**Radio-controlled tracked mover for caravans and trailers**

**Who needs it**
- An association of municipalities buys for its public campsites and winter storage yards, under a framework tender.
- One attendant has to park trailers in tight rows without a tractor. The mover takes the place of the jockey wheel.

**Volume and cost**
- 1,000 a year.
- Factory cost at most €1,100 each, with tooling spread over the first 3,000.

**Performance**
- Trailers up to 2,500 kg, slopes up to 10 percent.
- Nose load up to 300 kg; pull at the coupling up to 2,600 N.
- At least 6 m/min under load.
- Half an hour of usual work per charge; 600 W rated electrical input, at a touch-safe voltage.

**Fits and limits**
- Most trailers carry a bracket that takes a flat plate 70 mm wide and 6 mm thick, grips both edges, bears on its top and is locked by a 6 mm pin 54 mm behind the load's axis.
- Others have an adapter on the tow ball, which doesn't keep the mover's coupling upright.
- Plate height adjustable from 440 to 500 mm above ground, in steps of 30 mm or less.
- Floor space in the service van: 650 by 550 mm.
- At most 45 kg, so that two people can lift it.

**Ground and weather**
- Tarmac, gravel and grass, in rain.
- Ground may tilt 12 degrees against the drawbar.

**Safety**
- Licence-free 2.4 GHz radio to EN 300 328.
- Stops on loss of signal. A button on the machine stops it even if the controller has failed.
- Holds the trailer at rest on a slope.
- No reach into the running gear from the sides.

**Service**
- Site staff replace fuses, battery and belts with hand tools.

## Design

**What the trailer asks of the tracks**

On a 10 percent slope, 2,500 kg pulls back with 2,440 N. Rolling resistance of 1 percent adds 245 N, which makes 2,685 N. Grip sets another limit: with 300 kg on the nose and 35.5 kg of its own, the mover holds 0.8 x 335.5 x 9.81 = 2,630 N on dry tarmac. More motor power would only spin the belts, so I design for the brief's 2,600 N.

The second load case is the tower. With the plate at its highest, the pull acts more than 300 mm above any joint that lets the mover follow the ground.

**Layout**

A closed aluminium body holds the electrics. A frame on each side carries a belt, and the tower stands on the body's deck.

| Choice | Taken | Alternative | Why it loses |
|---|---|---|---|
| Motors | four, one per wheel | two of twice the torque | a 56 mm gearbox already nearly fills the 63 mm high bay inside the belt; one chain would see 3.6 kN at the peak, against a breaking load of 8.9 kN |
| Tower's place | 103 mm ahead of the middle | in the middle | with the head unsupported and the plate at 508.5, the nose lifts at 1,325 N instead of 1,920 N |
| Tower's foot | ball that can be locked | rigid post | on tilted ground the mover stands on the ends of its tracks |
| | | ball that is always free | on a tow-ball adapter nothing keeps the tower upright |
| Chassis | extrusions | welded steel | the same section weighs 2.9 times as much, and each one needs a jig and welding time |

Hard pulls are made front first, so that the nose load resists lifting. The tower swivels all round, so the mover can turn under the drawbar to go the other way.

**Torque at the wheels**

- Needed: 2,685 N, plus 35 N for the mover's own weight, over four wheels at the belt cord's radius of 56.5 mm is 38.4 N m each.
- Given: 18 N m x 30/13 x 0.96 = 39.9 N m rated, and 79.8 N m at the peak.
- Turning on the spot: 3,291 N x 0.8 x 410/4 = 270 N m of scrub, or 960 N per track at 280 mm between tracks. The motors give 2,820 N per track at the peak, but a track grips with only 0.8 x 1,646 = 1,317 N, so the mover has to turn at less than full pull.
- Speed: 59 rpm x 13/30 gives 9.1 m/min.

The pinion's chain pulls with 36 N m / 19.9 mm = 1,810 N at the peak, and the gearbox shaft bears only 900 N. An outboard bearing on the shaft's end takes about 60 percent (estimate). Each motor slides 1 mm toward its wheel and 3 mm away, to set its chain.

**Belts that stay on and stay tight**

The rubber belt has ribs inside that mesh with 29 grooves on each wheel. Its polyester ply, 135 mm wide at 200 N/mm, holds 27 kN against a peak pull of 2.8 kN. Flanges of 126 mm guide it. Two snail cams on one shaft push the wheels apart: 2.5 mm in to fit the belt and 3.5 mm out to tension it.

Five rollers press each belt's lower run to the ground. They touch only the belt's smooth paths, and their waists clear the ribs.

**A tower that tilts, or doesn't**

A 35.9 mm ball sits in a socket under a screwed retaining ring and allows 15 degrees each way. The collar is threaded on the ball's stud. Turned down 4 1/3 turns, it descends 6.5 mm and stands on ring and socket. The moment then becomes pressure under the collar and tension in the stud, and no friction is needed. A set screw secures both positions. The four knobs steady the ball for coupling, and their studs keep the ring from unscrewing.

Worst case, locked, at the highest setting, with the tower taking all 2,600 N:

- Moment about the ball: 2,600 x 0.3115 = 810 N m. At the ring's inner edge, 18.5 mm out, that is 44 kN.
- Stud at its relief: 44 kN / 246 mm² = 179 MPa.
- Collar's spigot: 720 N m / 2,696 mm³ + 44 kN / 440 mm² = 367 MPa. S355 would yield, so the collar is 42CrMo4.
- Post's foot: 720 N m / 3,372 mm³ = 214 MPa, which S355 bears.

**Materials and processes at 1,000 a year**

The cost aim rules out casting dies for the chassis. Moulds go to shapes that repeat: one cap for both ends, one cover for both sides, one toothed ring used sixteen times.

| Pieces | Material | Process and what it asks |
|---|---|---|
| Body; track frames | 6063-T6; 6061-T6 | extruded, so slots for nuts, tray and foot plate run full length |
| Hubs | 6061-T6 | extruded, ends bored and tapped |
| End caps, side covers | ASA | injection moulded, 2.5 mm walls with draft |
| Toothed rings | PA6-GF30 | injection moulded, cored from one side |
| Belts | natural rubber on polyester | press moulded |
| Axle plates, cams | S355 | laser cut |
| Wheel sprockets | C45 | laser cut, tooth tips milled |
| Motor sprockets, axles, cam shafts | C45 | turned |
| Nut bars, axle nuts | C45 | sawn, tapped |
| Rollers; their sleeves | acetal; S355 | turned |
| Ball stud, ring, collar | 42CrMo4 | turned |
| Socket, post | S355 | turned |
| Outer tube | S355 | sawn, drilled |
| Foot plate, coupling plate, ear | S355 | laser cut; welded to socket or tube |
| Flanges, motor plates, tray | 5052-H32 | laser cut |
| Bearing blocks; wheel and axle spacers | 6061-T6 | milled; turned |
| End plates, edge rings | acetal | laser cut |
| Guide tabs | stainless 301 | laser cut, bent |
| Gaskets; panel films; battery pad | EPDM; PC; foam | die cut |
| Control board | FR4 | etched, four layers |

**Bought parts and wiring**

Gearmotors (sealed to IP65), chains, sealed bearings, knobs, battery, plugs, screws and chocks are bought. The battery gives 14.8 V and 16 Ah; 10 Ah at 20 A would last the half hour only when new and drained to the end, with no reserve for ageing, nor for the charge that a lithium pack has to keep. Four motors at 10 A draw 592 W.

Motor leads pass through grommets from the body straight into the frames, and none crosses a moving joint. The antenna sits in the plastic front cap, since the aluminium body would screen it. The latching button feeds the relays' coils. Without that feed, the relays part the motors from the controller and short them, which brakes.

**Assembly and service**

1. Nut bars and foot plate slide into the body.
2. Each frame goes on with its cams and rollers, then drives, wheels and chains.
3. The belt slides on with the cams backed off. Edge rings, outer flanges, outer axle plates and cover follow.
4. The tray with board and battery slides in from the rear. The motors', button's and lamp's plugs go in at the front, the battery's last.
5. Caps close the body, and the tower is built up on its socket.

The board's fuses and the battery plug lie behind the front cap's four screws. A belt comes off from outside, with the frame in place.

**Check against the brief**

| Target | Verdict |
|---|---|
| 2,500 kg on 10 percent | missed: 2,685 N needed; about 2,400 kg is the limit on dry tarmac with the full nose load, and less on wet grass or with a light nose; 20 kg of lift-off ballast would do on dry tarmac by a mere 2 percent (0.8 x 355.5 x 9.81 = 2,790 N for 2,739 N), so the grip has to be measured first, and the buyer has to say what wet grass must carry. Two rubber chocks on cords come with each mover. Trailed behind the trailer's wheels, they have to catch it if the belts slip on the way up, which a trial has to show; on the way down they can't, so there the load has to stay within what the belts surely hold, and on a tow-ball adapter also below the pull that lifts the nose |
| 300 kg nose load | to be tested with the pull |
| 2,600 N pull | to be tested: grip allows it only on dry tarmac with nearly the full nose load; stud, collar and post hold a single pull by the sums above, but fatigue at the sharp corner where the collar's spigot begins isn't covered; the foot plate beside its weld and the deck's lips are the weak spots, with 2,600 x 0.3405 = 885 N m at the deck. Beyond 1,920 N the coupling plate also has to hold the nose down, with up to 680 x 0.5085 = 346 N m. All these have to be calculated before release, and strengthened where they fall short |
| The same on a tow-ball adapter | missed: even with the full nose load, the nose lifts at 1,920 N (highest setting) to 2,270 N (lowest); support wheels at both ends, in the 93 mm the van leaves, have to catch it, and the buyer has to say if that pull will do |
| 6 m/min loaded | to be tested; 9.1 by the motor's rated speed. The rated torque is only 4 percent above the need, without the belts' own drag, which has to be measured; a lower gear would have speed to spare |
| Half an hour | to be tested: aged to 80 percent and drained by 80 percent, the battery still gives 16 x 0.8 x 0.8 = 10.2 Ah, enough for half an hour at 20 A, if the 20 A is confirmed |
| 600 W, touch-safe | met: 592 W at 14.8 V |
| Bracket fit | met: plate 70 x 6, pin 6 at 54 |
| 440 to 500 mm, steps to 30 | met: 437 to 515 free, 430.5 to 508.5 locked, steps of 26 |
| 650 x 550 mm | met: 557 x 480 with the wheels fully out; to be checked again with support wheels and brakes |
| 45 kg | to be weighed: 35.5 kg nominal, perhaps 38.5, plus brakes and support wheels; the ballast is lifted separately |
| 12 degrees | met in the bracket, with the ball free and the pull capped: 15; missed on slopes that need the tower locked, where the mover has to keep to even ground; to be tested on a tow-ball adapter, which has to tilt itself while the tower is locked |
| Rain and dirt | to be tested: rollers are unsealed, and the frames have windows for the chains |
| Radio, stop on lost signal | to be tested |
| Stop button | to be tested on the level, where the relays act without the controller; missed on a slope, where the trailer creeps on; the brakes below have to stop it, with their current led through the button's relays, so that a failed controller can't keep them open |
| Hold on a slope | missed: shorted motors only slow the trailer to a creep, so its handbrake must be set; each motor needs a spring-applied brake that grips whenever the motor is off, for 23 N m at the gearbox's shaft (2,474 N x 56.5 mm / 4 x 13/30, times 1.5 to stop a rolling trailer too), and room for it. The belts' grip on dry tarmac, 2,630 N, is only 6 percent above that load, so the handbrake stays in use until a test shows that they hold |
| No reach from the sides | to be tested with a finger probe; covers, aprons and guards are fitted |
| Service with hand tools | to be tried with site staff; missed for the 80 A main fuse, which sits in the battery pack and is replaced with it: it needs a holder of its own behind the front cap |
| €1,100 | not costed: prices for all pieces and assembly, with the tooling spread over the first 3,000, have to be added up before release; extrusions, laser-cut plates and shared mouldings serve it |

One conflict stays open: either the coupling plate is made to bear 2,600 x 0.318 = 827 N m, or the buyer has to say if even ground will do for hard pulls. Hard pulls in the bracket want the tower locked, because a free ball leaves the whole moment to the coupling plate. Uneven ground wants it free. The controller has to cap the pull at what the plate is found to bear, unless two switches on opposite sides of the socket both feel the collar (a tilted one touches one side only); on slopes where the trailer's own weight pulls harder than that, the tower has to be locked.

The model that follows leaves out the loose chocks, the radio handset and the charger, and has no ballast, support wheels, motor brakes, collar switches or main fuse holder yet. These five, the cap on the pull, the chocks' trial and the open sums for strength and cost all hold up its release.

design.py (build123d, millimetres) builds the pieces and their assembly, and ends with product, the parts list, where each made piece names the folder of its shop programs. Its other words: bodies: what moves as one, the first standing still; joins: how the copies of a body hold; joints: a tree, each at 0 in the pose drawn; stops: copies that meet at the end of a range; couples: gears, screws, belts and cables; rolls: how it runs on the floor; cables: drawn only; order: each copy with the way it comes from, and how far; show: about six seconds of the product at work; along: threaded on before the wire is fixed; carries: the load of its use; yearly: how many are made in a year; spec: the ratings, loads, sizes and flows of such a product; drives: what moves each axis; tools: tool points with their payload. Part 1 of 3:

FILE: design.py
"""Tracked caravan mover: two rubber tracks, four gearmotors, a ball-jointed telescopic tower.
The front is toward -y, the left track toward +x; x sizes are from the centre line, z sizes from the floor."""
import math

from build123d import *


UP = (Align.CENTER, Align.CENTER, Align.MIN)
DOWN = (Align.CENTER, Align.CENTER, Align.MAX)
LEAD_IN = 0.5
CLEAR = {3: 3.4, 4: 4.5, 5: 5.5, 6: 6.6, 8: 9, 10: 10.5}  # screw holes
PITCH = {3: 0.5, 4: 0.7, 5: 0.8, 6: 1, 8: 1.25, 10: 1.5}  # metric coarse threads
SINK = 2.24  # ISO 10642: head over thread diameter
WASHER_T = 1.6  # ISO 7089 M8

# Track
AXLE_Z = 70
TRACK_X, TRACK_W = 140, 145
BACK_R, LAND_R = 60, 54  # outside and inside of the belt, round a wheel
ROWS, LUG_ROOT, LUG_TIP, LUG_PHASE = 48, 13.5, 8, 6
LUG_GAPS, GAP_ROOT, GAP_TIP = (-23, 8, 39), 5, 11
LUG_SHOULDER, LUG_EDGE_H = 56, 4.5
TOOTH_PITCH, TOOTH_H, TOOTH_ROOT, TOOTH_TIP = 12.25, 3, 6, 3.6  # drive ribs inside the belt
WHEEL_TEETH, PLY_W, PLY_T = 29, 135, 1  # the fabric ply carries the pull and keeps the pitch
PLY_PINS, PLY_PIN_D = 8, 2  # the ply's selvedge stands on pins of the mould, which leave holes in the belt's inner edge
LANE_X, LANE_W, RIBS_END = 95, 15, 171  # the ribs leave a lane for the rollers' inner treads, and end short of their outer ones and the chain
CORD_R = WHEEL_TEETH * TOOTH_PITCH / 2 / math.pi
WHEEL_Y = (2 * ROWS - WHEEL_TEETH) * TOOTH_PITCH / 4

# Body
BODY_L, BODY_X = 446, 57
FLOOR_Z, DECK_Z, RAIL_Z = 38.5, 168, 178
WALL, DECK_T, WING_WALL = 3, 4, 2.5
CHANNEL_X, RAIL_X = 42, 52
WING_X, WING_Z, WING_TIP, WING_MID = 95, 150.5, 4, (76, 169.5)
FLUTES, FLUTE_W, FLUTE_DEEP = 7, 1.6, 0.5
SLOT_MOUTH, SLOT_H, SLOT_LIP, SLOT_DEEP, SLOT_WALL = 8.5, 14.5, 2.5, 14.5, 2.5  # T-slots for the nut bars
PORTS = ((53.5, 160), (51, 44.5))  # the caps' screws
PORT_D, PORT_DEEP, PORT_BOSS = 3.5, 18, 7.5  # blind pilot holes for ST4.2 screws, outside the sealed room
TRAY_Z, TRAY_T, TRAY_PLAY = 50, 2, 0.4
GROMMET_Y, GROMMET_Z, GROMMET_HOLE = 30, 103.5, 18  # the hole passes a motor's plug
LEAD_D, LEAD_PITCH = 3.4, 7  # motor leads
BAR_L, BAR_W, BAR_T, AXLE_NUT_L = 270, 14, 8, 26
DOWEL_D, DOWEL_L, DOWEL_YS = 5, 24, (-92, 92)  # spring pins that place nut bar and frame on the body

# End caps: x across, y the height above the floor, z outward from the gasket
GASKET_T, GASKET_FITTED, GASKET_WEB, CAP_FOOT, SEAL_RIB = 1.5, 1.2, 6.5, 7, 1.5
CAP_WALL, CAP_DRAFT = 2.5, 1.5
CAP_PROUD, CAP_BLEND, WING_STEP = 1.2, 1.6, 0.5
CAP_LOW, SHELF_Z, BROW_Z = 38, 165, 103
CAP_FACE = ((179, 13), (105, 37), (38, 16))  # height and depth of the cheeks' arc
WING_FACE, WING_SWEEP = (60, 150, 28.5), (0.5, 0.52)  # a point of the wing's facet; its fall outward and upward
RECESS_X, BELLY_RISE, BELLY_LINES = 41.5, 5, (86, 69, 52)
PANEL_Z, PANEL_DEPTH, PANEL_LEAN = 135, 28.5, 13
FILM_W, FILM_H, FILM_T = 76, 56, 0.25
BOSS_R, BOSS_DEPTH, BOSS_TOP = 14.5, 30.5, 163
SCALLOP_X, SCALLOP_Z, SCALLOP_R, SCALLOP_FLOOR = 60, 126, 9, 7
CAP_SEAT, CAP_WELL, CAP_CORNER = 3, 12.5, 5.5
CAP_RAIL_T, CAP_RAIL_Z, DRAINS, DRAIN_W, DRAIN_H, DRAIN_PITCH, DRAIN_Z = 4.2, 177.5, 5, 12, 3.5, 16.5, 171.5
CONTROL_X, CONTROL_DOWN, CONTROL_HOLE, LAMP_HOLE = 23, 12, 12.2, 5.1
ANTENNA = (6, 20, 0.8)

# Track frame
FRAME_L, FRAME_X, FRAME_LOW, FRAME_TOP, FRAME_WALL = 278, 213.5, 22, 117, 5
FRAME_FLOOR, FRAME_LEDGE, TROUGH_X, TROUGH_T, WIRE_HOLE = 48, 104.5, 188, 2.5, 20.5  # the chains' lower runs hang in the trough
END_PLATE_T, END_PORT_XS, END_PORT_DEEP, CHAIN_WINDOWS, WINDOW_W = 3, (73, 166), 13, ((30, 53), (96, 114)), 17
PLATE_T, PLATE_H, PLATE_PLAY, PLATE_X, GROOVE_DEEP, PLATE_NOSE, PLATE_CORNER = 5, 44, 0.6, 218, 4, 27, 10  # axle plates
GUARD_W, GUARD_H, LIGHT_D, LIGHT_PITCH, LIGHT_AT, LIGHTS = 14, 96, 22, 30, 100, 5  # on the inner axle plates
CAM_R, TIGHTEN, SLACKEN, CAM_HOLES = 18, 3.5, 2.5, (12, 5)  # two cams move each wheel out or in by so much, turned by a pin spanner
CAM_SHAFT_D, CAM_SEAT, CAM_FLATS, CAM_STUD, SLIP = 12, 10, 7, 9.5, 0.2
ROLLERS, ROLLER_PITCH, ROLLER_D, ROLLER_TREAD, ROLLER_WAIST, ROLLER_BORE, ROLLER_PLAY = 5, 61, 30, 12, 20, 12.4, 0.6
ROLLER_Z = AXLE_Z - LAND_R + ROLLER_D / 2
ROLLER_YS = [(k - ROLLERS // 2) * ROLLER_PITCH for k in range(ROLLERS)]
SLEEVE_D, SLEEVE_BORE, SLEEVE_EDGE, SLEEVE_PROUD = 12, 8.4, 0.3, 1  # it passes through the outer wall, so the frame's width doesn't matter
INNER_X = BODY_X + PLATE_T
ROLLER_X = INNER_X + ROLLER_PLAY
ROLLER_L, ROLLER_SLEEVE_L = TROUGH_X - WALL - ROLLER_PLAY - ROLLER_X, FRAME_X + SLEEVE_PROUD - INNER_X
TAB_Y, TAB_W, TAB_T, TAB_LOW, TAB_TOP, TAB_SCREWS = 128, 28, 2, 105, 148, 11
TAB_FLARE, TAB_ANGLE, TAB_BEND, TAB_FLARE_Z, TAB_RELIEF = 2, 25, 4 * TAB_T, 125, 2

# Side cover: x along the track, y upward from the axles, z outward from its rim
COVER_X, COVER_L, COVER_R = 218, 512, 53.5
RIM_H, DOME_R, DOME_STEP, DOME_MID, CROWN_H, FIELD_R, FIELD_DEEP = 6.5, 42, 11.5, (30, 18.5), 22, 15.5, 1.5
COVER_SCREW_Y, COVER_SCREW_UP, COVER_SEAT, COVER_WELL, COVER_BOSS = 97, 41.5, 8.5, 12, 13
POCKET_W, POCKET_H = 32, 11
COVER_WALL, COVER_POST, APRON_H = 2.5, 9, 3.5

# Wheels
FLANGE_D, FLANGE_T = 126, 3
HUB_X, HUB_L, HUB_D, HUB_BORE, RIB_W, KEY_RIB_W, BOLT_R = 66.5, 127.5, 48, 39, 10, 12, 31  # the one wide rib lines up the rings' teeth
BEARING_BORE, BEARING_D, BEARING_W, BEARING_PROUD = 20, 42, 12, 2.5  # 6004
HUB_SEAT, AXLE_SEAT, PILOT_HOLE = BEARING_D - 0.02, BEARING_BORE - 0.01, BEARING_D + 0.3  # N7 for the rings that turn, g6 for those that stand
RINGS, RING_W, RING_WALL, RING_PLAY, RING_DRAFT, GROOVE_PLAY = 4, 26, 2.4, 0.3, 0.6, 0.2
RING_RIM, RING_SPOKES, RING_BLEND = 2.6, 12, 1  # the rim under the grooves carries the wheel's load from spoke to spoke
SPACER_D, SPACER_BORE, SPIGOT_H, HEAD_WELL = 80, 34, 2, (11, 6.5)
EDGE_RING_W, EDGE_SEAT_D, EDGE_SEAT_L = 8, 76, 8.5  # carries the belt's edge beyond the chain
AXLE_END, AXLE_COLLAR, AXLE_SPIGOT, AXLE_PLAY, AXLE_WAIST, END_PLAY = 227, 24, 14, 0.05, 19.7, 0.5
CLIP_GROOVE, CLIP_SLOT, CLIP_T = 19, 1.3, 1.2  # DIN 471 for 20
HUB_TAPS = {4: 11, 6: 17}  # depth of each thread

# Drive: ISO 606 06B-1 chain
CHAIN_PITCH, CHAIN_ROLLER, CHAIN_H, CHAIN_PIN, CHAIN_LINKS = 9.525, 6.35, 8.26, 3.28, 44
CHAIN_INSIDE, CHAIN_INNER, CHAIN_OUTER, CHAIN_W = 5.72, 8.53, 10.73, 13.5
SMALL_TEETH, LARGE_TEETH, SPROCKET_T, CHAIN_CENTRES, CHAIN_SLOPE = 13, 30, 5, 103.8, 6  # 0.2 short of taut
SPROCKET_X = HUB_X + HUB_L
SPACER_T = FRAME_X - SPROCKET_X - SPROCKET_T
MOTOR_Y = WHEEL_Y - CHAIN_CENTRES * math.cos(math.radians(CHAIN_SLOPE))
MOTOR_Z = AXLE_Z + CHAIN_CENTRES * math.sin(math.radians(CHAIN_SLOPE))
CHAIN_EASE, CHAIN_TAKE_UP = 1, 3  # the motor's own travel, toward its wheel and away from it
MOTOR_X, MOTOR_PLATE_T, MOTOR_PLATE_NOSE, MOTOR_THREAD = 183, 5, 30, 5
MOTOR_PLATE_H = 2 * (MOTOR_Z - FRAME_FLOOR - WALL) - 1  # it slides in on the frame's floor
BLOCK_W, BLOCK_WEB, BLOCK_LEG, BLOCK_SCREWS, BLOCK_GAUGE, BLOCK_TAPS = 36, (27, 71), 8.5, (35, 63), 24, {6: 14, 8: 17}  # from the motor's shaft
BLOCK_H = FRAME_X - MOTOR_X - MOTOR_PLATE_T
GEARBOX_D, GEARBOX_L, CAN_D, CAN_L, MOTOR_PILOT, MOTOR_PCD, SHAFT_D, SHAFT_L, SHAFT_SHOULDER = 56, 56, 52, 58, (32, 2.5), 44, 15, 30, (18, 3.5)
BOOT_R, LEAD_DOWN = CAN_D / 2 + 4, (GEARBOX_L + CAN_L - 6, GEARBOX_L + CAN_L - 6 - LEAD_PITCH)
OUTBOARD_D, OUTBOARD_W, OUTBOARD_RACE = 28, 7, 19  # 6902 on the shaft's end
OUTBOARD_SEAT, OUTBOARD_LIP = OUTBOARD_D - 0.02, (25, 1)  # N7, and the bore and thickness of its shoulder
JOURNAL_D = SHAFT_D - 0.02  # f6 beyond the pinion: the 6902 slides on by hand and is bonded
KEY_W, KEY_L, KEY_CHAMFER, KEY_SUNK, KEY_AT, KEYWAY_TOP = 5, 18, 0.3, 3, 13, SHAFT_D / 2 + 2.3  # DIN 6885
PINION_L, PINION_PLAY, PINION_HUB, PINION_NOSE = 11.2, 0.3, 28, 1  # it lies between the shaft's shoulder and the outboard bearing, with end room
PINION_BACK = SPROCKET_X - MOTOR_X - SHAFT_SHOULDER[1]
TOOTH_SEAT, TOOTH_OVER, TOOTH_WRAP = CHAIN_ROLLER / 2 + 0.12, 1.9, 66
TOOTH_RELIEF = TOOTH_OVER * math.tan(math.radians(30))  # the tips are thinned to enter the links
MOTOR_RPM, MOTOR_NM, MOTOR_PEAK_NM = 59, 18, 36  # at the gearbox's shaft

# Tower
TOWER_Y = -103
FOOT_W, FOOT_L, FOOT_T, FOOT_PLAY, FOOT_SCREW_X, FOOT_SCREW_Y, DIMPLE = 104, 114, 6, 0.4, 47.5, 28.5, (5.5, 3)
FOOT_EDGE, FOOT_MIDDLE = 5, 2 * CHANNEL_X - 1  # its edges are milled down to pass under the deck's lips
SOCKET_D, SOCKET_TOP = 60, 219
CUP_D, BALL_D, BALL_Z, GREASE_WELL, SOCKET_SPIGOT = 36, 35.9, 197, (16, 18), (20, 4)
KNOB_Z, KNOB_D, KNOB_W, KNOB_HUB, KNOB_STUD, KNOB_FLUTES = 208, 25, 9, (17, 7), 16, 16
NECK_D, NECK_R, COLLAR_Z, COLLAR_D, COLLAR_H, COLLAR_CHAMFER, COLLAR_SCREW_ANGLE = 23, 2.5, 225.5, 50, 12.5, 1.5, -120
KEEPER_D, KEEPER_PITCH, KEEPER_THREAD, KEEPER_SKIRT, KEEPER_BORE, KEEPER_WINDOW, KEEPER_PINS = 45, 1, 6, 43.7, 30.8, 7, (2.5, 3, 20)  # M45 x 1
TILT, TILT_SPARE, RIM_BREAK = 15, 1.5, 0.3  # the collar stops on the socket's bevelled rim, before the neck meets the retaining ring
LOCK_D, LOCK_PITCH, LOCK_L, LOCK_RELIEF = 20, 1.5, 25, (17.7, 3)  # M20 x 1.5: the tower screws down its stud until the collar stands on the socket
LOCK_TRAVEL = COLLAR_Z - SOCKET_TOP
LOCK_TURN = 360 * LOCK_TRAVEL / LOCK_PITCH
NECK_TOP, NECK_PLAY = 40, 0.1  # the neck's end, above the ball's centre, and its play in the collar
SEAT_D, SEAT_DEEP, SEAT_POINT, COLLAR_SCREW_L = 6.2, 3.5, 118, 16  # the collar's M6 screw has two seats in the neck, for free and for locked
COLLAR_SPIGOT, COLLAR_BORE_L, COLLAR_TAPPED, COLLAR_DRILLED, PRESS = (33, 60), 19, 49, 53, 0.04  # the spigot is knurled
POST_DRAIN = (3, COLLAR_SPIGOT[1] + 3.5, 150)  # size, height and bearing of the rain's way out
POST_D, TUBE_D, TUBE_Z, TUBE_L = 40, 50, 267, 190
POST_WALL, TUBE_WALL = 4, 4.5
HEIGHT_HOLES, HEIGHT_PITCH, BOLT_Z, GUIDE_SCREW_Z, GUIDE_ANGLES = 4, 26, 415.5, 275.5, (-30, 90, 210)
TUBE_TOP = TUBE_Z + TUBE_L
POST_Z = COLLAR_Z + COLLAR_H
POST_L = TUBE_TOP - HEIGHT_PITCH - POST_Z
TOP_T, TOP_W, TOP_NOSE, TOP_NOSE_R, TOP_TAPER, TOP_HEEL, TOP_VENT = 6, 70, 86, 27, 22, 37, 7
PIN_Y, EAR_R, EAR_Z, EAR_T, EAR_ROOT, PIN_HOLE = 54, 12, 442, 5, 20, 6.5
PIN_D, PIN_L, PIN_HEAD, PIN_FLATS, PIN_TALL, PIN_RING, PIN_WIRE = 6, 50, 12, 9, 13, 48, 2.5

# Electrics
TRAY_W, TRAY_L = 2 * (BODY_X - WALL) - 1, BODY_L - 1
BATTERY, BATTERY_Y, PAD_T, PAD_FITTED, STRAP_W, STRAP_T, STRAP_Y = (74, 178, 54), 131.5, 3, 2.1, 7.6, 1.5, 48
BOARD_W, BOARD_L, BOARD_T, BOARD_Y, STANDOFF_L, STANDOFF_D = 78, 230, 1.6, -90, 10, 4.2
BOARD_HOLES = [(side * x, y) for side in (-1, 1) for x, y in ((34.5, -110.5), (12, -61), (34.5, 85))]
MOTOR_SOCKETS, POLE_PITCH = [(x, y) for x in (21.5, -21.5) for y in (-107, -89)], 7.2  # XT60, at the board's front end
BATTERY_SOCKET, BATTERY_POLES = (0, -90.4), 10.9  # XT90, its mouth at the front edge
SIGNAL_SOCKETS, SIGNAL_PITCH = {"button": (34.5, -98), "lamp": (-34.5, -98), "charger": (34.5, 98)}, 2.5  # JST XH
RADIO_AT = (0, 109)
BOARD_Z = TRAY_Z + STANDOFF_L
BOARD_TOP = BOARD_Z + BOARD_T
BATTERY_Z = TRAY_Z + TRAY_T + PAD_FITTED


def polar(r, degrees):
    return Vector(r, 0).rotate(Axis.Z, degrees)


def mirrored(half):
    """A closed outline from its right half."""
    return [*half, *[(-x, y) for x, y in half[::-1] if x]]


def turned(profile):
    """A solid of revolution about z from (radius, z) corners."""
    with BuildPart() as solid:
        with BuildSketch(Plane.XZ):
            with BuildLine():
                Polyline(*profile, close=True)
            make_face()
        revolve(axis=Axis.Z)
    return solid.part


def drilled(d, deep, point=140):
    """What a drill takes out, from z = 0 down."""
    return turned([(0, 0), (d / 2, 0), (d / 2, -deep), (0, -deep - d / 2 / math.tan(math.radians(point / 2)))])


def bush(outside, bore, length, edge=LEAD_IN):
    r, b = outside / 2, bore / 2
    return turned([(b + edge, 0), (r - edge, 0), (r, edge), (r, length - edge), (r - edge, length), (b + edge, length), (b, length - edge), (b, edge)])


# ---------------------------------------------------------------- body

def wing_arc():
    return Edge.make_three_point_arc((WING_X, WING_Z + WING_TIP), WING_MID, (RAIL_X, RAIL_Z))


def body_section():
    inside, back, lip = BODY_X - WALL, BODY_X - SLOT_DEEP, DECK_Z + FOOT_EDGE + FOOT_PLAY
    groove, tray_top = FOOT_W / 2 + FOOT_PLAY, TRAY_Z + TRAY_T + TRAY_PLAY
    low, ledge, arc = ROLLER_Z - SLOT_H / 2 - WALL, PORTS[1][0] - PORT_BOSS, wing_arc()
    with BuildSketch() as section:
        with BuildLine():
            Polyline((RAIL_X, RAIL_Z), (CHANNEL_X + 2, RAIL_Z), (CHANNEL_X, RAIL_Z - 2), (CHANNEL_X, lip), (groove, lip), (groove, DECK_Z), (0, DECK_Z),
                     (0, DECK_Z - DECK_T), (PORTS[0][0] - PORT_BOSS, DECK_Z - DECK_T), (PORTS[0][0] - PORT_BOSS, WING_Z + WALL), (inside, WING_Z + WALL),
                     (inside, AXLE_Z + SLOT_H / 2 + WALL), (back - SLOT_WALL, AXLE_Z + SLOT_H / 2 + WALL), (back - SLOT_WALL, AXLE_Z - SLOT_H / 2 - WALL), (inside, AXLE_Z - SLOT_H / 2 - WALL),
                     (inside, tray_top + 2.5), (inside - 4, tray_top + 2.5), (inside - 4, tray_top), (inside, tray_top), (inside, TRAY_Z), (ledge, TRAY_Z),
                     (ledge, FLOOR_Z + WALL), (0, FLOOR_Z + WALL), (0, FLOOR_Z), (back - SLOT_WALL, FLOOR_Z), (back - SLOT_WALL, low), (BODY_X, low), (BODY_X, WING_Z),
                     (WING_X, WING_Z), (WING_X, WING_Z + WING_TIP))
            add(arc)
        make_face()
        with BuildSketch(mode=Mode.PRIVATE) as hollow:  # inside the wing
            with Locations(arc.arc_center):
                Circle(arc.radius - WING_WALL - FLUTE_DEEP)
            with Locations((BODY_X + 1, WING_Z + WING_WALL)):
                Rectangle(WING_X, WING_X, align=Align.MIN, mode=Mode.INTERSECT)
            fillet(hollow.vertices(), 1.5)
        add(hollow.sketch, mode=Mode.SUBTRACT)
        for z in (ROLLER_Z, AXLE_Z):  # T-slots
            with Locations((back, z)):
                Rectangle(SLOT_DEEP - SLOT_LIP, SLOT_H, align=(Align.MIN, Align.CENTER), mode=Mode.SUBTRACT)
                Rectangle(SLOT_DEEP, SLOT_MOUTH, align=(Align.MIN, Align.CENTER), mode=Mode.SUBTRACT)
        for k in range(FLUTES):  # flutes along the wing
            at = (k + 1) / (FLUTES + 1.5)
            with Locations(Location(arc @ at, math.degrees(math.atan2((arc % at).Y, (arc % at).X)))):
                Rectangle(FLUTE_W, 2 * FLUTE_DEEP, mode=Mode.SUBTRACT)
        mirror(about=Plane.YZ)
    return section.sketch


FOOT_SCREWS = [(x * FOOT_SCREW_X, y * FOOT_SCREW_Y) for x in (1, -1) for y in (1, -1)]
CAP_SCREWS = [(side * x, z) for x, z in PORTS for side in (1, -1)]


def make_body():
    with BuildPart() as body:
        with BuildSketch(Plane.XZ):
            add(body_section())
        extrude(amount=BODY_L / 2, both=True)
        with BuildSketch(Plane.YZ):  # for the grommets
            with Locations((GROMMET_Y, GROMMET_Z), (-GROMMET_Y, GROMMET_Z)):
                Circle(GROMMET_HOLE / 2)
        extrude(amount=BODY_X, both=True, mode=Mode.SUBTRACT)
        with Locations(*[(x, TOWER_Y + y, RAIL_Z) for x, y in FOOT_SCREWS]):  # M5 through the lips
            Cylinder(5 / 2, RAIL_Z - DECK_Z - 1, align=DOWN, mode=Mode.SUBTRACT)
        with Locations(*[Plane((x, end * BODY_L / 2, z), z_dir=(0, end, 0)) for x, z in CAP_SCREWS for end in (1, -1)]):
            add(drilled(PORT_D, PORT_DEEP), mode=Mode.SUBTRACT)
        with BuildSketch(Plane.YZ):  # for the spring pins, under the floor
            with Locations(*[(y, ROLLER_Z) for y in DOWEL_YS]):
                Circle(DOWEL_D / 2)
        extrude(amount=BODY_X, both=True, mode=Mode.SUBTRACT)
    return body.part


def make_nut_bar():
    with BuildPart() as bar:
        Box(BAR_L, BAR_W, BAR_T, align=DOWN)
        with Locations(*[(y, 0) for y in ROLLER_YS]):
            Hole(8 / 2)
        with Locations(*[(y, 0) for y in DOWEL_YS]):
            Hole(DOWEL_D / 2)
    return bar.part


def make_axle_nut():
    with BuildPart() as nut:
        Box(AXLE_NUT_L, BAR_W, BAR_T, align=DOWN)
        Hole(8 / 2)
    return nut.part


# ---------------------------------------------------------------- end caps

PANEL = Plane((0, PANEL_Z, PANEL_DEPTH), x_dir=(1, 0, 0), z_dir=(0, math.sin(math.radians(PANEL_LEAN)), math.cos(math.radians(PANEL_LEAN))))
CONTROL_AT, LAMP_AT = (CONTROL_X, -CONTROL_DOWN), (-CONTROL_X, -CONTROL_DOWN)


def cap_wing(inset=0):
    """The right wing of the cap, seen from the front."""
    arc, grow = wing_arc(), CAP_PROUD - inset
    with BuildSketch() as wing:
        with Locations(arc.arc_center):
            Circle(arc.radius + grow)
        with Locations((RECESS_X + inset, WING_Z - grow)):
            Rectangle(WING_X + grow - RECESS_X - inset, RAIL_Z - WING_Z + 2 * grow, align=Align.MIN, mode=Mode.INTERSECT)
        if not inset:
            fillet(wing.vertices().group_by(Axis.X)[-1], 2.2)
    return wing.sketch


def cap_barrel(inset, rise=0):
    """The cap's curved face, a barrel about x; with a rise it is the belly."""
    arc = Edge.make_three_point_arc(*[(0, h, d) for h, d in CAP_FACE])
    r, half = arc.radius - inset, RECESS_X - inset if rise else WING_X + 5
    with BuildPart() as barrel:
        with BuildSketch(Plane(arc.arc_center, x_dir=(1, 0, 0), z_dir=(0, 0, 1))):
            with BuildLine():
                Polyline((-half, r + bool(rise) / 2), (-half, r / 2), (half, r / 2), (half, r + bool(rise) / 2))
                if rise:
                    ThreePointArc((half, r + 0.5), (0, r + rise), (-half, r + 0.5))
                else:
                    Line((half, r), (-half, r))
            make_face()
        revolve(axis=Axis(arc.arc_center, (1, 0, 0)), revolution_arc=180)
    return barrel.part


def front_edges(builder):
    return builder.edges().filter_by(lambda e: e.bounding_box().min.Z > 0.1)


def cap_form(inset=0):
    """The cap as a solid; with an inset, the room inside it."""
    deep, lean = CAP_FACE[1][1] + BELLY_RISE + 2, math.tan(math.radians(CAP_DRAFT))
    facet = Plane(WING_FACE, z_dir=(*WING_SWEEP, 1)).offset(-inset)
    with BuildPart() as wing:
        extrude(cap_wing(inset), amount=WING_FACE[2] + 2 - inset, taper=CAP_DRAFT)
        split(bisect_by=facet, keep=Keep.BOTTOM)
        add(cap_barrel(inset - WING_STEP), mode=Mode.INTERSECT)
        if not inset:
            fillet(front_edges(wing), CAP_BLEND)
    with BuildPart() as belly:
        with BuildSketch():
            with Locations((0, (CAP_LOW + BROW_Z) / 2)):
                Rectangle(2 * (RECESS_X - inset), BROW_Z - CAP_LOW - 2 * inset)
        extrude(amount=deep, taper=CAP_DRAFT)
        add(cap_barrel(inset, BELLY_RISE), mode=Mode.INTERSECT)
        if not inset:
            fillet(front_edges(belly).filter_by(lambda e: abs(e.center().X) < 1), CAP_BLEND)
    with BuildPart() as recess:  # the panel's sunken field
        with BuildSketch():
            with Locations((0, BROW_Z - inset)):
                Rectangle(2 * (RECESS_X + inset), RAIL_Z - BROW_Z + 10, align=(Align.CENTER, Align.MIN))
        extrude(amount=deep, taper=-CAP_DRAFT)
        split(bisect_by=PANEL.offset(-inset), keep=Keep.TOP)
    with BuildPart() as boss:  # over the antenna
        with BuildSketch(Plane.XZ.offset(-BOSS_TOP + inset)):
            with Locations((0, BOSS_DEPTH - BOSS_R)):
                Circle(BOSS_R - inset)
            with Locations((0, BOSS_DEPTH - BOSS_R)):
                Rectangle(2 * BOSS_R, BOSS_R - inset - 0.6 * bool(inset), align=(Align.CENTER, Align.MIN), mode=Mode.INTERSECT)
        extrude(amount=BOSS_TOP - BROW_Z - 10)
        split(bisect_by=Plane((0, BOSS_TOP - inset, BOSS_DEPTH - BOSS_R), z_dir=(0, 1, lean)), keep=Keep.BOTTOM)
    with BuildPart() as form:
        with BuildSketch():
            with Locations((0, (CAP_LOW + SHELF_Z) / 2)):
                RectangleRounded(2 * (BODY_X - inset), SHELF_Z - CAP_LOW - 2 * inset, 4.5 - inset)
        extrude(amount=deep, taper=CAP_DRAFT)
        add(cap_barrel(inset), mode=Mode.INTERSECT)
        if not inset:
            fillet(front_edges(form), CAP_BLEND + 0.8)
        add([wing.part, wing.part.mirror(Plane.YZ)])
        add(recess.part, mode=Mode.SUBTRACT)
        add([belly.part, boss.part])
        for side in (1, -1):
            with Locations((side * SCALLOP_X, SCALLOP_Z, SCALLOP_FLOOR - inset)):  # finger scallops
                Cone(SCALLOP_R + inset, SCALLOP_R + inset + deep * lean, deep, align=UP, mode=Mode.SUBTRACT)
            with BuildSketch(Plane.XY.offset(CAP_SEAT - inset - bool(inset))):  # corners for the lower screws
                with Locations((side * (PORTS[1][0] + CAP_CORNER), PORTS[1][1] - CAP_CORNER)):
                    RectangleRounded(4 * CAP_CORNER + 2 * inset, 4 * CAP_CORNER + 2 * inset, CAP_CORNER + inset)
            extrude(amount=deep, taper=-CAP_DRAFT, mode=Mode.SUBTRACT)
    return form.part


def cap_room():
    """The inside of the cap, less the wells of the upper screws and the ribs that press on the gasket."""
    with BuildPart() as room:
        add(cap_form(CAP_WALL))
        with Locations(*CAP_SCREWS[:2]):
            Cone(CAP_WELL / 2 + CAP_WALL - 0.5, CAP_WELL / 2 + CAP_WALL + 0.3, WING_FACE[2], align=UP, mode=Mode.SUBTRACT)
        with BuildSketch():
            with Locations((BODY_X - SLOT_DEEP - (SLOT_WALL + SEAL_RIB) / 2, AXLE_Z)):  # round the end of a T-slot
                Rectangle(2 * SLOT_DEEP, SLOT_H + WALL + SEAL_RIB, align=(Align.MIN, Align.CENTER))
            with Locations((BODY_X - SLOT_DEEP - (SLOT_WALL - SEAL_RIB) / 2, AXLE_Z)):
                Rectangle(2 * SLOT_DEEP, SLOT_H + WALL - SEAL_RIB, align=(Align.MIN, Align.CENTER), mode=Mode.SUBTRACT)
            with Locations((PORTS[0][0] - PORT_BOSS, SHELF_Z - CAP_WALL)):  # from a well to the shelf
                Rectangle(PORT_BOSS + 1, WALL, align=(Align.CENTER, Align.MIN))
            with Locations((BODY_X - CAP_WALL / 2, WING_Z + CAP_WALL)):  # and to the side wall
                Rectangle(CAP_WALL + 1, 2 * CAP_WALL)
            mirror(about=Plane.YZ)
        extrude(amount=CAP_FACE[1][1] + BELLY_RISE, taper=-0.6, mode=Mode.SUBTRACT)
    return room.part


def cap_moulding():
    with BuildPart() as lines:  # three raised lines over the belly
        with Locations(*[(0, z) for z in BELLY_LINES]):
            Box(2 * RECESS_X - 4, 1.2, 2 * CAP_FACE[1][1], align=UP)
        add(cap_barrel(-0.5, BELLY_RISE), mode=Mode.INTERSECT)
        add(cap_barrel(1, BELLY_RISE), mode=Mode.SUBTRACT)
    with BuildPart() as cap:
        add([cap_form(), lines.part])
        with BuildSketch():  # rail across the deck's channel
            with Locations((0, SHELF_Z - 1)):
                Rectangle(2 * RECESS_X + 2, CAP_RAIL_Z - SHELF_Z + 1, align=(Align.CENTER, Align.MIN))
        extrude(amount=CAP_RAIL_T, taper=CAP_DRAFT)
        with BuildSketch():  # its drain slots
            with Locations((0, DRAIN_Z)), GridLocations(DRAIN_PITCH, 0, DRAINS, 1):
                RectangleRounded(DRAIN_W, DRAIN_H, 1)
        extrude(amount=CAP_RAIL_T, taper=-CAP_DRAFT, mode=Mode.SUBTRACT)
        add(cap_room(), mode=Mode.SUBTRACT)
        with Locations(*[(x, z, CAP_SEAT) for x, z in CAP_SCREWS[:2]]):
            Cone(CAP_WELL / 2 - 0.5, CAP_WELL / 2 + 0.3, WING_FACE[2], align=UP, mode=Mode.SUBTRACT)
        with Locations(*CAP_SCREWS):  # feet that stop the gasket's squeeze
            Cylinder(CAP_FOOT / 2, GASKET_FITTED, align=DOWN)
            Cylinder(CLEAR[4] / 2, 2 * CAP_SEAT + 1, mode=Mode.SUBTRACT)
    return cap.part


def make_end_cap():
    with BuildPart() as cap:
        add(cap_moulding())
        with Locations(PANEL):
            with Locations(CONTROL_AT):  # button in front, charging socket behind
                Cylinder(CONTROL_HOLE / 2, 3 * CAP_WALL, mode=Mode.SUBTRACT)
            with Locations(LAMP_AT):
                Cylinder(LAMP_HOLE / 2, 3 * CAP_WALL, mode=Mode.SUBTRACT)
    return cap.part


def gasket_outline():
    with BuildSketch() as gasket:
        with Locations((0, (CAP_LOW + DECK_Z) / 2)):
            RectangleRounded(2 * BODY_X, DECK_Z - CAP_LOW, 2)
        add(cap_wing(0.5))
        mirror(about=Plane.YZ)
        with Locations((0, (CAP_LOW + DECK_Z) / 2)):
            RectangleRounded(2 * (BODY_X - SLOT_DEEP - SLOT_WALL - 1), DECK_Z - CAP_LOW - 2 * GASKET_WEB, 5, mode=Mode.SUBTRACT)
        with Locations(*CAP_SCREWS):
            Circle(CAP_FOOT / 2 + 0.1, mode=Mode.SUBTRACT)
        with Locations(*[(x * 1.1, z - 4) for x, z in CAP_SCREWS[2:]]):  # open round the lower feet
            Rectangle(2 * 8.7, 2 * 7.6, mode=Mode.SUBTRACT)
    return gasket.sketch


def make_gasket():
    with BuildPart() as gasket:
        extrude(gasket_outline(), amount=GASKET_T)
    return gasket.part


def film_outline(lamp):
    """The panel film, cut out round the antenna's boss."""
    lean = math.radians(PANEL_LEAN)
    middle = (PANEL_DEPTH - BOSS_DEPTH + BOSS_R) / math.sin(lean)
    with BuildSketch() as film:
        RectangleRounded(FILM_W, FILM_H, 1.5)
        with Locations((0, middle)):
            Ellipse(BOSS_R + 0.4, (BOSS_R + 0.4) / math.sin(lean), mode=Mode.SUBTRACT)
        with Locations(CONTROL_AT):
            Circle(CONTROL_HOLE / 2, mode=Mode.SUBTRACT)
        if lamp:
            with Locations(LAMP_AT):
                Circle(LAMP_HOLE / 2, mode=Mode.SUBTRACT)
    return film.sketch


def make_front_film():
    with BuildPart() as film:
        extrude(film_outline(True), amount=FILM_T)
    return film.part


def make_rear_film():
    with BuildPart() as film:
        extrude(film_outline(False), amount=FILM_T)
    return film.part


# ---------------------------------------------------------------- track frame

END_PORTS = [(x, z) for x in END_PORT_XS for z in (FRAME_FLOOR + WALL - PORT_BOSS / 2, FRAME_TOP - PORT_BOSS / 2)]


def frame_section(stock=0):
    """The faces toward the body are extruded with stock, and milled to their distance from the outer groove."""
    low, top = AXLE_Z - (PLATE_H + PLATE_PLAY) / 2, AXLE_Z + (PLATE_H + PLATE_PLAY) / 2
    face, groove, rib, wall = BODY_X - stock, INNER_X + PLATE_PLAY - stock, PLATE_X + GROOVE_DEEP, FRAME_X - FRAME_WALL
    floor, roof, web, back = FRAME_FLOOR + WALL, FRAME_TOP - WALL, TROUGH_X - WALL, INNER_X + PLATE_PLAY + 4
    with BuildSketch() as section:
        Polygon((face, FRAME_LOW), (INNER_X, FRAME_LOW), (INNER_X, floor - PORT_BOSS), (END_PORT_XS[0], floor - PORT_BOSS), (END_PORT_XS[0], FRAME_FLOOR), (web, FRAME_FLOOR), (web, FRAME_LOW),
                (FRAME_X, FRAME_LOW), (FRAME_X, low - 6), (rib, low - 4), (rib, low), (PLATE_X, low), (PLATE_X, top), (rib, top), (rib, top + 4), (PLATE_X, top + 6), (PLATE_X, FRAME_LEDGE),
                (FRAME_X, FRAME_LEDGE), (FRAME_X, FRAME_TOP), (face, FRAME_TOP), (face, top), (groove, top), (groove, low), (face, low), align=None)
        Polygon((back, floor), (TROUGH_X, floor), (TROUGH_X, FRAME_LOW + TROUGH_T), (wall, FRAME_LOW + TROUGH_T), (wall, low - 3), (FRAME_X, low), (FRAME_X, FRAME_LEDGE - 4.5),
                (wall, FRAME_LEDGE - 3.5), (wall, roof), (INNER_X, roof), (INNER_X, top + 4), (back, top + 2), align=None, mode=Mode.SUBTRACT)
        with Locations(*END_PORTS):  # ribs for the end plates' screws
            Rectangle(PORT_BOSS, PORT_BOSS)
    return section.sketch


COVER_SCREWS = [(y * COVER_SCREW_Y, z * COVER_SCREW_UP) for y in (1, -1) for z in (1, -1)]
TAB_HOLES = [(y * TAB_Y + k * TAB_SCREWS / 2, AXLE_Z + COVER_SCREW_UP) for y in (1, -1) for k in (1, -1)]
FRAME_TAPS = [(y, AXLE_Z + z) for y, z in COVER_SCREWS] + TAB_HOLES
BLOCK_SLOT_YS = [MOTOR_Y - at + (CHAIN_EASE - CHAIN_TAKE_UP) / 2 for at in BLOCK_SCREWS]  # in the outer axle plate
FRAME_SLOT_YS = [end * (y + (TIGHTEN - SLACKEN) / 2) for end in (-1, 1) for y in BLOCK_SLOT_YS]
FRAME_SLOT_L = CHAIN_EASE + CHAIN_TAKE_UP + SLACKEN + TIGHTEN


def make_track_frame():
    with BuildPart() as frame:
        with BuildSketch(Plane.XZ):
            add(frame_section())
        extrude(amount=FRAME_L / 2, both=True)
        with BuildSketch(Plane.YZ.offset(BODY_X)):  # from the body's side: roller bolts, spring pins, cam shaft, motor leads
            with Locations(*[(y, ROLLER_Z) for y in ROLLER_YS]):
                Circle(CLEAR[8] / 2)
            with Locations(*[(y, ROLLER_Z) for y in DOWEL_YS]):
                Circle((DOWEL_D + SLIP) / 2)
            with Locations((0, AXLE_Z)):
                Circle((CAM_SHAFT_D + SLIP) / 2)
            with Locations((GROMMET_Y, GROMMET_Z), (-GROMMET_Y, GROMMET_Z)):
                Circle(WIRE_HOLE / 2)
        extrude(amount=2 * FRAME_WALL, mode=Mode.SUBTRACT)
        with BuildSketch(Plane.YZ.offset(FRAME_X)):  # the roller sleeves, through both walls of the trough
            with Locations(*[(y, ROLLER_Z) for y in ROLLER_YS]):
                Circle((SLEEVE_D + SLIP) / 2)
        extrude(amount=TROUGH_X - WALL - FRAME_X, mode=Mode.SUBTRACT)
        with BuildSketch(Plane.YZ.offset(PLATE_X)):  # from outside: M4 for cover and tabs, cam shaft, the bearing blocks' bolts
            with Locations(*FRAME_TAPS):
                Circle(4 / 2)
            with Locations((0, AXLE_Z)):
                Circle((CAM_SEAT + SLIP) / 2)
            with Locations(*[(y, MOTOR_Z) for y in FRAME_SLOT_YS]):
                SlotCenterToCenter(FRAME_SLOT_L, CLEAR[8])
        extrude(amount=FRAME_X - FRAME_WALL - PLATE_X, mode=Mode.SUBTRACT)
        with Locations(*[Plane((x, end * FRAME_L / 2, z), z_dir=(0, end, 0)) for x, z in END_PORTS for end in (1, -1)]):
            add(drilled(PORT_D, END_PORT_DEEP), mode=Mode.SUBTRACT)
    return frame.part


def end_plate_outline():
    """x across the track, y the height. It closes the motors' bay, between the wheel's flanges; the chain runs through two windows."""
    inside, outside, low, step = HUB_X + 1.5, FRAME_X - LEAD_IN, FRAME_FLOOR + WALL - PORT_BOSS - 2, AXLE_Z + PLATE_H / 2 + 2
    with BuildSketch() as plate:
        Polygon((inside, low), (TROUGH_X - WALL, low), (TROUGH_X - WALL, FRAME_LOW + TROUGH_T + 1), (outside, FRAME_LOW + TROUGH_T + 1), (outside, FRAME_TOP + 1.5), (INNER_X + LEAD_IN, FRAME_TOP + 1.5),
                (INNER_X + LEAD_IN, step), (inside, step), align=None)  # the trough drains under it
        fillet(plate.vertices(), 1.5)
        for start, end in CHAIN_WINDOWS:
            with Locations((SPROCKET_X + SPROCKET_T / 2, (start + end) / 2)):
                RectangleRounded(WINDOW_W, end - start, 1.5, mode=Mode.SUBTRACT)
        with Locations(*END_PORTS):
            Circle(CLEAR[4] / 2, mode=Mode.SUBTRACT)
    return plate.sketch


def make_end_plate():
    with BuildPart() as plate:
        extrude(end_plate_outline(), amount=END_PLATE_T)
    return plate.part


def axle_plate_outline(inner, stock=0):
    """About its axle; its tail, toward -x, bears on the cam."""
    half, tail = PLATE_H / 2, CAM_R - WHEEL_Y
    with BuildSketch() as plate:
        Polygon((tail, -half), (PLATE_NOSE - PLATE_CORNER, -half), (PLATE_NOSE, PLATE_CORNER - half), (PLATE_NOSE, half - PLATE_CORNER), (PLATE_NOSE - PLATE_CORNER, half), (tail, half), align=None)
        if inner:  # the guard keeps fingers and stones out of the nip between wheel and belt
            with Locations((FRAME_L / 2 - WHEEL_Y + SLACKEN + LEAD_IN, 0)):
                Rectangle(GUARD_W, GUARD_H, align=(Align.MIN, Align.CENTER))
        fillet(plate.vertices(), 2)
        Circle((AXLE_SPIGOT if inner else BEARING_BORE) / 2 - stock, mode=Mode.SUBTRACT)
        if inner:
            with Locations((-LIGHT_AT, 0)), GridLocations(LIGHT_PITCH, 0, LIGHTS, 1):  # lightening holes
                Circle(LIGHT_D / 2, mode=Mode.SUBTRACT)
        else:
            with Locations(*[(y - WHEEL_Y, MOTOR_Z - AXLE_Z) for y in BLOCK_SLOT_YS]):  # the motor moves in these to set the chain
                SlotCenterToCenter(CHAIN_EASE + CHAIN_TAKE_UP, CLEAR[8], mode=Mode.SUBTRACT)
    return plate.sketch


def make_axle_plate(inner=False):
    with BuildPart() as plate:
        extrude(axle_plate_outline(inner), amount=PLATE_T)
        seat = plate.edges().filter_by(GeomType.CIRCLE).filter_by(lambda e: abs(e.arc_center.X) < 0.01).sort_by(Axis.Z)
        chamfer(seat[-1] if inner else seat, LEAD_IN)  # the outer plate is turned over for the other wheel
    return plate.part

def cam_outline():
    """Two snails, each a half circle off the centre, push the front and the rear axle plate apart."""
    with BuildSketch() as cam:
        with BuildLine():
            for side in (1, -1):
                CenterArc((0, side * TIGHTEN), CAM_R, -90 * side, 180)
                Line((0, side * (CAM_R + TIGHTEN)), (0, side * (CAM_R - TIGHTEN)))
        make_face()
        fillet(cam.vertices(), 1.5)
        with BuildSketch(mode=Mode.PRIVATE) as seat:
            Circle((CAM_SEAT + SLIP) / 2)
            Rectangle(CAM_FLATS + SLIP, 2 * CAM_SEAT, mode=Mode.INTERSECT)
        add(seat.sketch, mode=Mode.SUBTRACT)
        with PolarLocations(CAM_HOLES[0], 2, start_angle=45):
            Circle(CAM_HOLES[1] / 2, mode=Mode.SUBTRACT)
    return cam.sketch


def make_cam():
    with BuildPart() as cam:
        extrude(cam_outline(), amount=PLATE_T)
    return cam.part


CAM_X = BODY_X + PLATE_PLAY / 2
CAM_SHOULDER, CAM_END = FRAME_X - CAM_X, PLATE_X + PLATE_T - LEAD_IN - CAM_X  # the nut clamps the outer cam and the frame's wall on the shoulder
CAM_RELIEF = (4.6, 2)


def cam_shaft_profile(relief=True):
    r, seat, stud, tip, c = CAM_SHAFT_D / 2, CAM_SEAT / 2, 6 / 2, CAM_END + CAM_STUD, SLEEVE_EDGE
    neck = [(CAM_RELIEF[0] / 2, CAM_END), (CAM_RELIEF[0] / 2, CAM_END + CAM_RELIEF[1]), (stud, CAM_END + CAM_RELIEF[1])] if relief else [(stud, CAM_END)]
    return [(0, 0), (seat - c, 0), (seat, c), (seat, PLATE_T), (r, PLATE_T), (r, CAM_SHOULDER), (seat, CAM_SHOULDER), (seat, CAM_END - c), (seat - c, CAM_END), *neck,
            (stud, tip - 0.7), (stud - 0.7, tip), (0, tip)]


def make_cam_shaft():
    with BuildPart() as shaft:
        add(turned(cam_shaft_profile()))
        with Locations((0, 0, 0), (0, 0, CAM_END - PLATE_T)), GridLocations(CAM_FLATS + CAM_SEAT, 0, 2, 1):
            Box(CAM_SEAT, CAM_SEAT, PLATE_T, align=UP, mode=Mode.SUBTRACT)
    return shaft.part


MOTOR_SCREWS = [polar(MOTOR_PCD / 2, 45 + 90 * k) for k in range(4)]
MOUNT_SCREWS = [(x, side * BLOCK_GAUGE / 2) for x in BLOCK_SCREWS for side in (1, -1)]


def motor_plate_outline():
    """About the motor's shaft, x away from the wheel."""
    nose, half, tail = MOTOR_PLATE_NOSE, MOTOR_PLATE_H / 2, BLOCK_W / 2 + 2
    with BuildSketch() as plate:
        Polygon((-nose, -half), (nose, -half), (BLOCK_WEB[1], -tail), (BLOCK_WEB[1], tail), (nose, half), (-nose, half), align=None)
        fillet(plate.vertices(), 4)
        Circle((MOTOR_PILOT[0] + 0.3) / 2, mode=Mode.SUBTRACT)
        with Locations(*MOUNT_SCREWS):
            Circle(CLEAR[6] / 2, mode=Mode.SUBTRACT)
    return plate.sketch


def make_motor_plate():
    with BuildPart() as plate:
        extrude(motor_plate_outline(), amount=MOTOR_PLATE_T)
        with Locations(*[p + Vector(0, 0, MOTOR_PLATE_T) for p in MOTOR_SCREWS]):
            CounterSinkHole(CLEAR[MOTOR_THREAD] / 2, SINK * MOTOR_THREAD / 2, counter_sink_angle=90)
    return plate.part


def make_bearing_block():
    """Stands on the motor plate and reaches over the pinion to carry the shaft's end; its top is bolted to the frame's outer wall."""
    nose, (web, tail), under = -BLOCK_W / 2, BLOCK_WEB, BLOCK_H - BLOCK_LEG
    with BuildPart() as block:
        with BuildSketch(Plane.XZ):
            Polygon((nose, under), (web, under), (web, 0), (tail, 0), (tail, BLOCK_H), (nose, BLOCK_H), align=None)
        extrude(amount=BLOCK_W / 2, both=True)
        with Locations(Plane.YX.offset(-under)):
            CounterSinkHole(OUTBOARD_SEAT / 2, OUTBOARD_SEAT / 2 + LEAD_IN, BLOCK_LEG - OUTBOARD_LIP[1], counter_sink_angle=90)
            Hole(OUTBOARD_LIP[0] / 2)
        for d, places in ((6, [Plane(at, z_dir=(0, 0, -1)) for at in MOUNT_SCREWS]), (8, [(x, 0, BLOCK_H) for x in BLOCK_SCREWS])):
            with Locations(*places):
                Cylinder(d / 2, BLOCK_TAPS[d], align=DOWN, mode=Mode.SUBTRACT)
                add(drilled(round(d - PITCH[d], 1), BLOCK_TAPS[d] + 3), mode=Mode.SUBTRACT)
    return block.part


def roller_profile():
    """Two treads run on the smooth of the belt; the waist clears its ribs."""
    r, waist, bore, c = ROLLER_D / 2, ROLLER_WAIST / 2, ROLLER_BORE / 2, LEAD_IN
    first, last = LANE_X - ROLLER_TREAD / 2 - ROLLER_X, ROLLER_L - ROLLER_TREAD
    return [(bore + c, 0), (waist - c, 0), (waist, c), (waist, first), (r, first), (r, first + ROLLER_TREAD), (waist, first + ROLLER_TREAD), (waist, last), (r, last),
            (r, ROLLER_L - c), (r - c, ROLLER_L), (bore + c, ROLLER_L), (bore, ROLLER_L - c), (bore, c)]


def make_roller():
    return turned(roller_profile())


def make_roller_sleeve():
    return bush(SLEEVE_D, SLEEVE_BORE, ROLLER_SLEEVE_L, SLEEVE_EDGE)


TAB_FLAT = TAB_W / 2 - TAB_FLARE - TAB_BEND / 2  # half of the blade between its bends


def tab_outline():
    with BuildSketch() as flat:
        with Locations((0, TAB_LOW)):
            RectangleRounded(TAB_W, TAB_FLARE_Z - TAB_RELIEF - TAB_LOW, 1, align=(Align.CENTER, Align.MIN))
            Rectangle(2 * TAB_FLAT, TAB_TOP - TAB_LOW, align=(Align.CENTER, Align.MIN))
        with Locations((0, TAB_FLARE_Z)):  # bend reliefs
            Rectangle(TAB_W, TAB_RELIEF, align=(Align.CENTER, Align.MAX), mode=Mode.SUBTRACT)
            Rectangle(2 * TAB_FLAT - 1.6, TAB_RELIEF, align=(Align.CENTER, Align.MAX))
        with Locations((0, TAB_HOLES[0][1])), GridLocations(TAB_SCREWS, 0, 2, 1):
            Circle(CLEAR[4] / 2, mode=Mode.SUBTRACT)
    return flat.sketch


def make_guide_tab():
    """x along the track, y the height, z outward; the blade's edges flare away from the belt."""
    with BuildPart() as tab:
        extrude(tab_outline(), amount=TAB_T)
        with BuildSketch(Plane.XZ.offset(-TAB_FLARE_Z)):
            centre = Vector(TAB_FLAT, TAB_BEND + TAB_T)
            outer, inner, way = centre + polar(TAB_BEND + TAB_T, TAB_ANGLE - 90), centre + polar(TAB_BEND, TAB_ANGLE - 90), polar(TAB_FLARE, TAB_ANGLE)
            with BuildLine():
                CenterArc(centre, TAB_BEND + TAB_T, -90, TAB_ANGLE)
                Polyline(outer, outer + way, inner + way, inner)
                CenterArc(centre, TAB_BEND, -90, TAB_ANGLE)
                Line((TAB_FLAT, 0), (TAB_FLAT, TAB_T))
            make_face()
            mirror(about=Plane.YZ)
        extrude(amount=TAB_TOP - TAB_FLARE_Z, dir=(0, 1, 0))
    return tab.part


# ---------------------------------------------------------------- side cover

def cover_form(inset=0):
    """The cover as a solid; with an inset, the room inside it."""
    straight = COVER_L / 2 - COVER_R
    with BuildSketch() as whole:
        with BuildLine():
            Polyline((0, -5), (COVER_R + 0.25, -5), (COVER_R - 0.3, RIM_H), (DOME_R, RIM_H), (DOME_R - 1.2, DOME_STEP))
            ThreePointArc((DOME_R - 1.2, DOME_STEP), DOME_MID, (FIELD_R + 1.5, CROWN_H))
            Polyline((FIELD_R + 1.5, CROWN_H), (FIELD_R, CROWN_H - FIELD_DEEP), (0, CROWN_H - FIELD_DEEP), (0, -5))
        make_face()
        fillet(whole.vertices().filter_by(lambda v: v.X > DOME_R + 1 and v.Y > 0), COVER_WALL + 0.3)
        fillet(whole.vertices().filter_by(lambda v: abs(v.Y - DOME_STEP) < 0.01), 4)
        mirror(about=Plane.YZ)
        if inset:
            offset(amount=-inset)
        Rectangle(2 * COVER_R, 2 * CROWN_H, align=Align.MIN, mode=Mode.INTERSECT)
    with BuildPart() as form:
        profile = Plane.YZ.offset(straight) * whole.sketch
        revolve(profile, axis=Axis((straight, 0, 0), (0, 0, -1)), revolution_arc=90)
        extrude(profile, amount=straight, dir=(-1, 0, 0))
        mirror(about=Plane.XZ)
        with BuildSketch():  # pocket over a guide tab's screws
            with Locations((TAB_Y, COVER_R - 0.1 - inset)):
                RectangleRounded(POCKET_W - 2 * inset, COVER_R - DOME_MID[0], 3.5 - inset, align=(Align.CENTER, Align.MAX))
        extrude(amount=POCKET_H - inset, taper=3)
        mirror(about=Plane.YZ)
    return form.part


def cover_room():
    with BuildPart() as room:
        add(cover_form(COVER_WALL))
        with Locations(*[(x, y, COVER_SEAT - COVER_WALL) for x, y in COVER_SCREWS]):
            Cone(COVER_WELL / 2 + COVER_WALL - 0.5, COVER_WELL / 2 + COVER_WALL + 0.3, CROWN_H, align=UP, mode=Mode.SUBTRACT)
    return room.part


def make_side_cover():
    foot = FRAME_X - COVER_X
    with BuildPart() as cover:
        add(cover_form())
        with Locations(*[(x, y, RIM_H - 1) for x, y in COVER_SCREWS]):  # the screws' seats stand proud of the rim
            Cone(COVER_BOSS / 2 + 0.2, COVER_BOSS / 2, COVER_SEAT - RIM_H + 1, align=UP)
        add(cover_room(), mode=Mode.SUBTRACT)
        with Locations(*[(x, y, COVER_SEAT) for x, y in COVER_SCREWS]):
            Cone(COVER_WELL / 2 - 0.3, COVER_WELL / 2 + 0.5, CROWN_H, align=UP, mode=Mode.SUBTRACT)
        with Locations(*[(x, y, foot) for x, y in COVER_SCREWS]):  # posts that stand on the frame
            Cone(COVER_POST / 2 - 0.2, COVER_POST / 2, COVER_SEAT - foot - 1, align=UP)
            Cylinder(CLEAR[4] / 2, COVER_SEAT - foot, align=UP, mode=Mode.SUBTRACT)
        with BuildSketch():  # aprons that close the gap to the belt between the wheels
            with Locations((0, COVER_R - COVER_WALL / 2)):
                Rectangle(2 * TAB_Y - POCKET_W, COVER_WALL - 0.2)
            with Locations((0, COVER_WALL / 2 - COVER_R)):
                Rectangle(FRAME_L, COVER_WALL - 0.2)
        extrude(amount=-APRON_H, taper=2)
    return cover.part


# ---------------------------------------------------------------- track and wheels

def on_track(s):
    """The place s along the belt's cord from the middle of the lower run: x along it, y outward, in the track's own plane."""
    arc, loop = math.pi * CORD_R, 2 * ROWS * TOOTH_PITCH
    half, s = divmod((s + WHEEL_Y) % loop, loop / 2)
    turn = max(s - 2 * WHEEL_Y, 0) / arc * 180
    return Rot(0, 0, 180 * half) * Pos(min(s - WHEEL_Y, WHEEL_Y), 0) * Rot(0, 0, 180 + turn)


def lug_row():
    """Four tread blocks across the belt; y is the distance from the axles' line."""
    edge, sunk = TRACK_W / 2, BACK_R - 1
    flare = (LUG_ROOT - LUG_TIP) / 2 / (AXLE_Z - BACK_R)
    with BuildPart() as row:
        with BuildSketch():
            Polygon((-LUG_ROOT / 2 - flare, sunk), (LUG_ROOT / 2 + flare, sunk), (LUG_TIP / 2, AXLE_Z), (-LUG_TIP / 2, AXLE_Z), align=None)
        extrude(amount=edge, both=True)
        with BuildSketch(Plane.ZY):
            Polygon(*mirrored([(edge - 0.3, sunk), (edge - 1.5, BACK_R + LUG_EDGE_H), (LUG_SHOULDER, AXLE_Z)]), align=None)
            for z in LUG_GAPS:
                Polygon((z - GAP_ROOT / 2, sunk), (z + GAP_ROOT / 2, sunk), (z + GAP_TIP / 2, AXLE_Z), (z - GAP_TIP / 2, AXLE_Z), align=None, mode=Mode.SUBTRACT)
        extrude(amount=LUG_ROOT, both=True, mode=Mode.INTERSECT)
    return row.part


def drive_rib(play=0):
    flare = (TOOTH_ROOT - TOOTH_TIP) / 2 / TOOTH_H
    return mirrored([(TOOTH_TIP / 2 + play, LAND_R - TOOTH_H - play), (TOOTH_ROOT / 2 + flare + play, LAND_R + 1)])


def track_inside():
    """The room inside the belt; z points away from the body."""
    with BuildPart() as inside:
        with BuildSketch():
            SlotCenterToCenter(2 * WHEEL_Y, 2 * LAND_R)
        extrude(amount=TRACK_W / 2, both=True)
        ends = [TRACK_X - TRACK_W / 2, LANE_X - LANE_W / 2, LANE_X + LANE_W / 2, RIBS_END]
        for start, end in zip(ends[::2], ends[1::2]):
            with BuildSketch(Plane.XY.offset(start - TRACK_X)):
                with Locations(*[on_track(k * TOOTH_PITCH) for k in range(2 * ROWS)]):
                    Polygon(*drive_rib(), align=None)
            extrude(amount=end - start, mode=Mode.SUBTRACT)
    return inside.part


def ply_pins():
    with BuildPart() as pins:
        with Locations(*[on_track(k * 2 * ROWS / PLY_PINS * TOOTH_PITCH) * Pos(0, CORD_R, -TRACK_W / 2) for k in range(PLY_PINS)]):
            Cylinder(PLY_PIN_D / 2, (TRACK_W - PLY_W) / 2 + 0.5, align=UP)
        add(make_ply(), mode=Mode.SUBTRACT)
    return pins.part


LUG_PLACES = [LUG_PHASE + 2 * k * TOOTH_PITCH for k in range(ROWS)]


def track_outside():
    row = lug_row()
    with BuildPart() as outside:
        with BuildSketch():
            SlotCenterToCenter(2 * WHEEL_Y, 2 * BACK_R)
        extrude(amount=TRACK_W / 2, both=True)
        add([on_track(s) * Rot(0, 180 * (k % 2), 0) * row for k, s in enumerate(LUG_PLACES)])  # every other row is turned round
    return outside.part


def make_ply():
    with BuildPart() as ply:
        with BuildSketch():
            SlotCenterToCenter(2 * WHEEL_Y, 2 * CORD_R + PLY_T)
            SlotCenterToCenter(2 * WHEEL_Y, 2 * CORD_R - PLY_T, mode=Mode.SUBTRACT)
        extrude(amount=PLY_W / 2, both=True)
    return ply.part


def make_track():
    with BuildPart() as track:
        add(track_outside())
        add(track_inside(), mode=Mode.SUBTRACT)
        add(make_ply(), mode=Mode.SUBTRACT)
        add(ply_pins(), mode=Mode.SUBTRACT)
    return track.part


def hub_outline(grow=0):
    with BuildSketch() as hub:
        Circle(HUB_D / 2 + grow)
        with PolarLocations(0, 2, angular_range=180):
            SlotCenterToCenter(2 * BOLT_R, RIB_W + 2 * grow)
        with Locations((BOLT_R / 2, 0)):
            SlotCenterToCenter(BOLT_R, KEY_RIB_W + 2 * grow)
        fillet(hub.vertices().filter_by(lambda v: abs(math.hypot(v.X, v.Y) - HUB_D / 2 - grow) < 0.01), 4 - grow)
    return hub.sketch
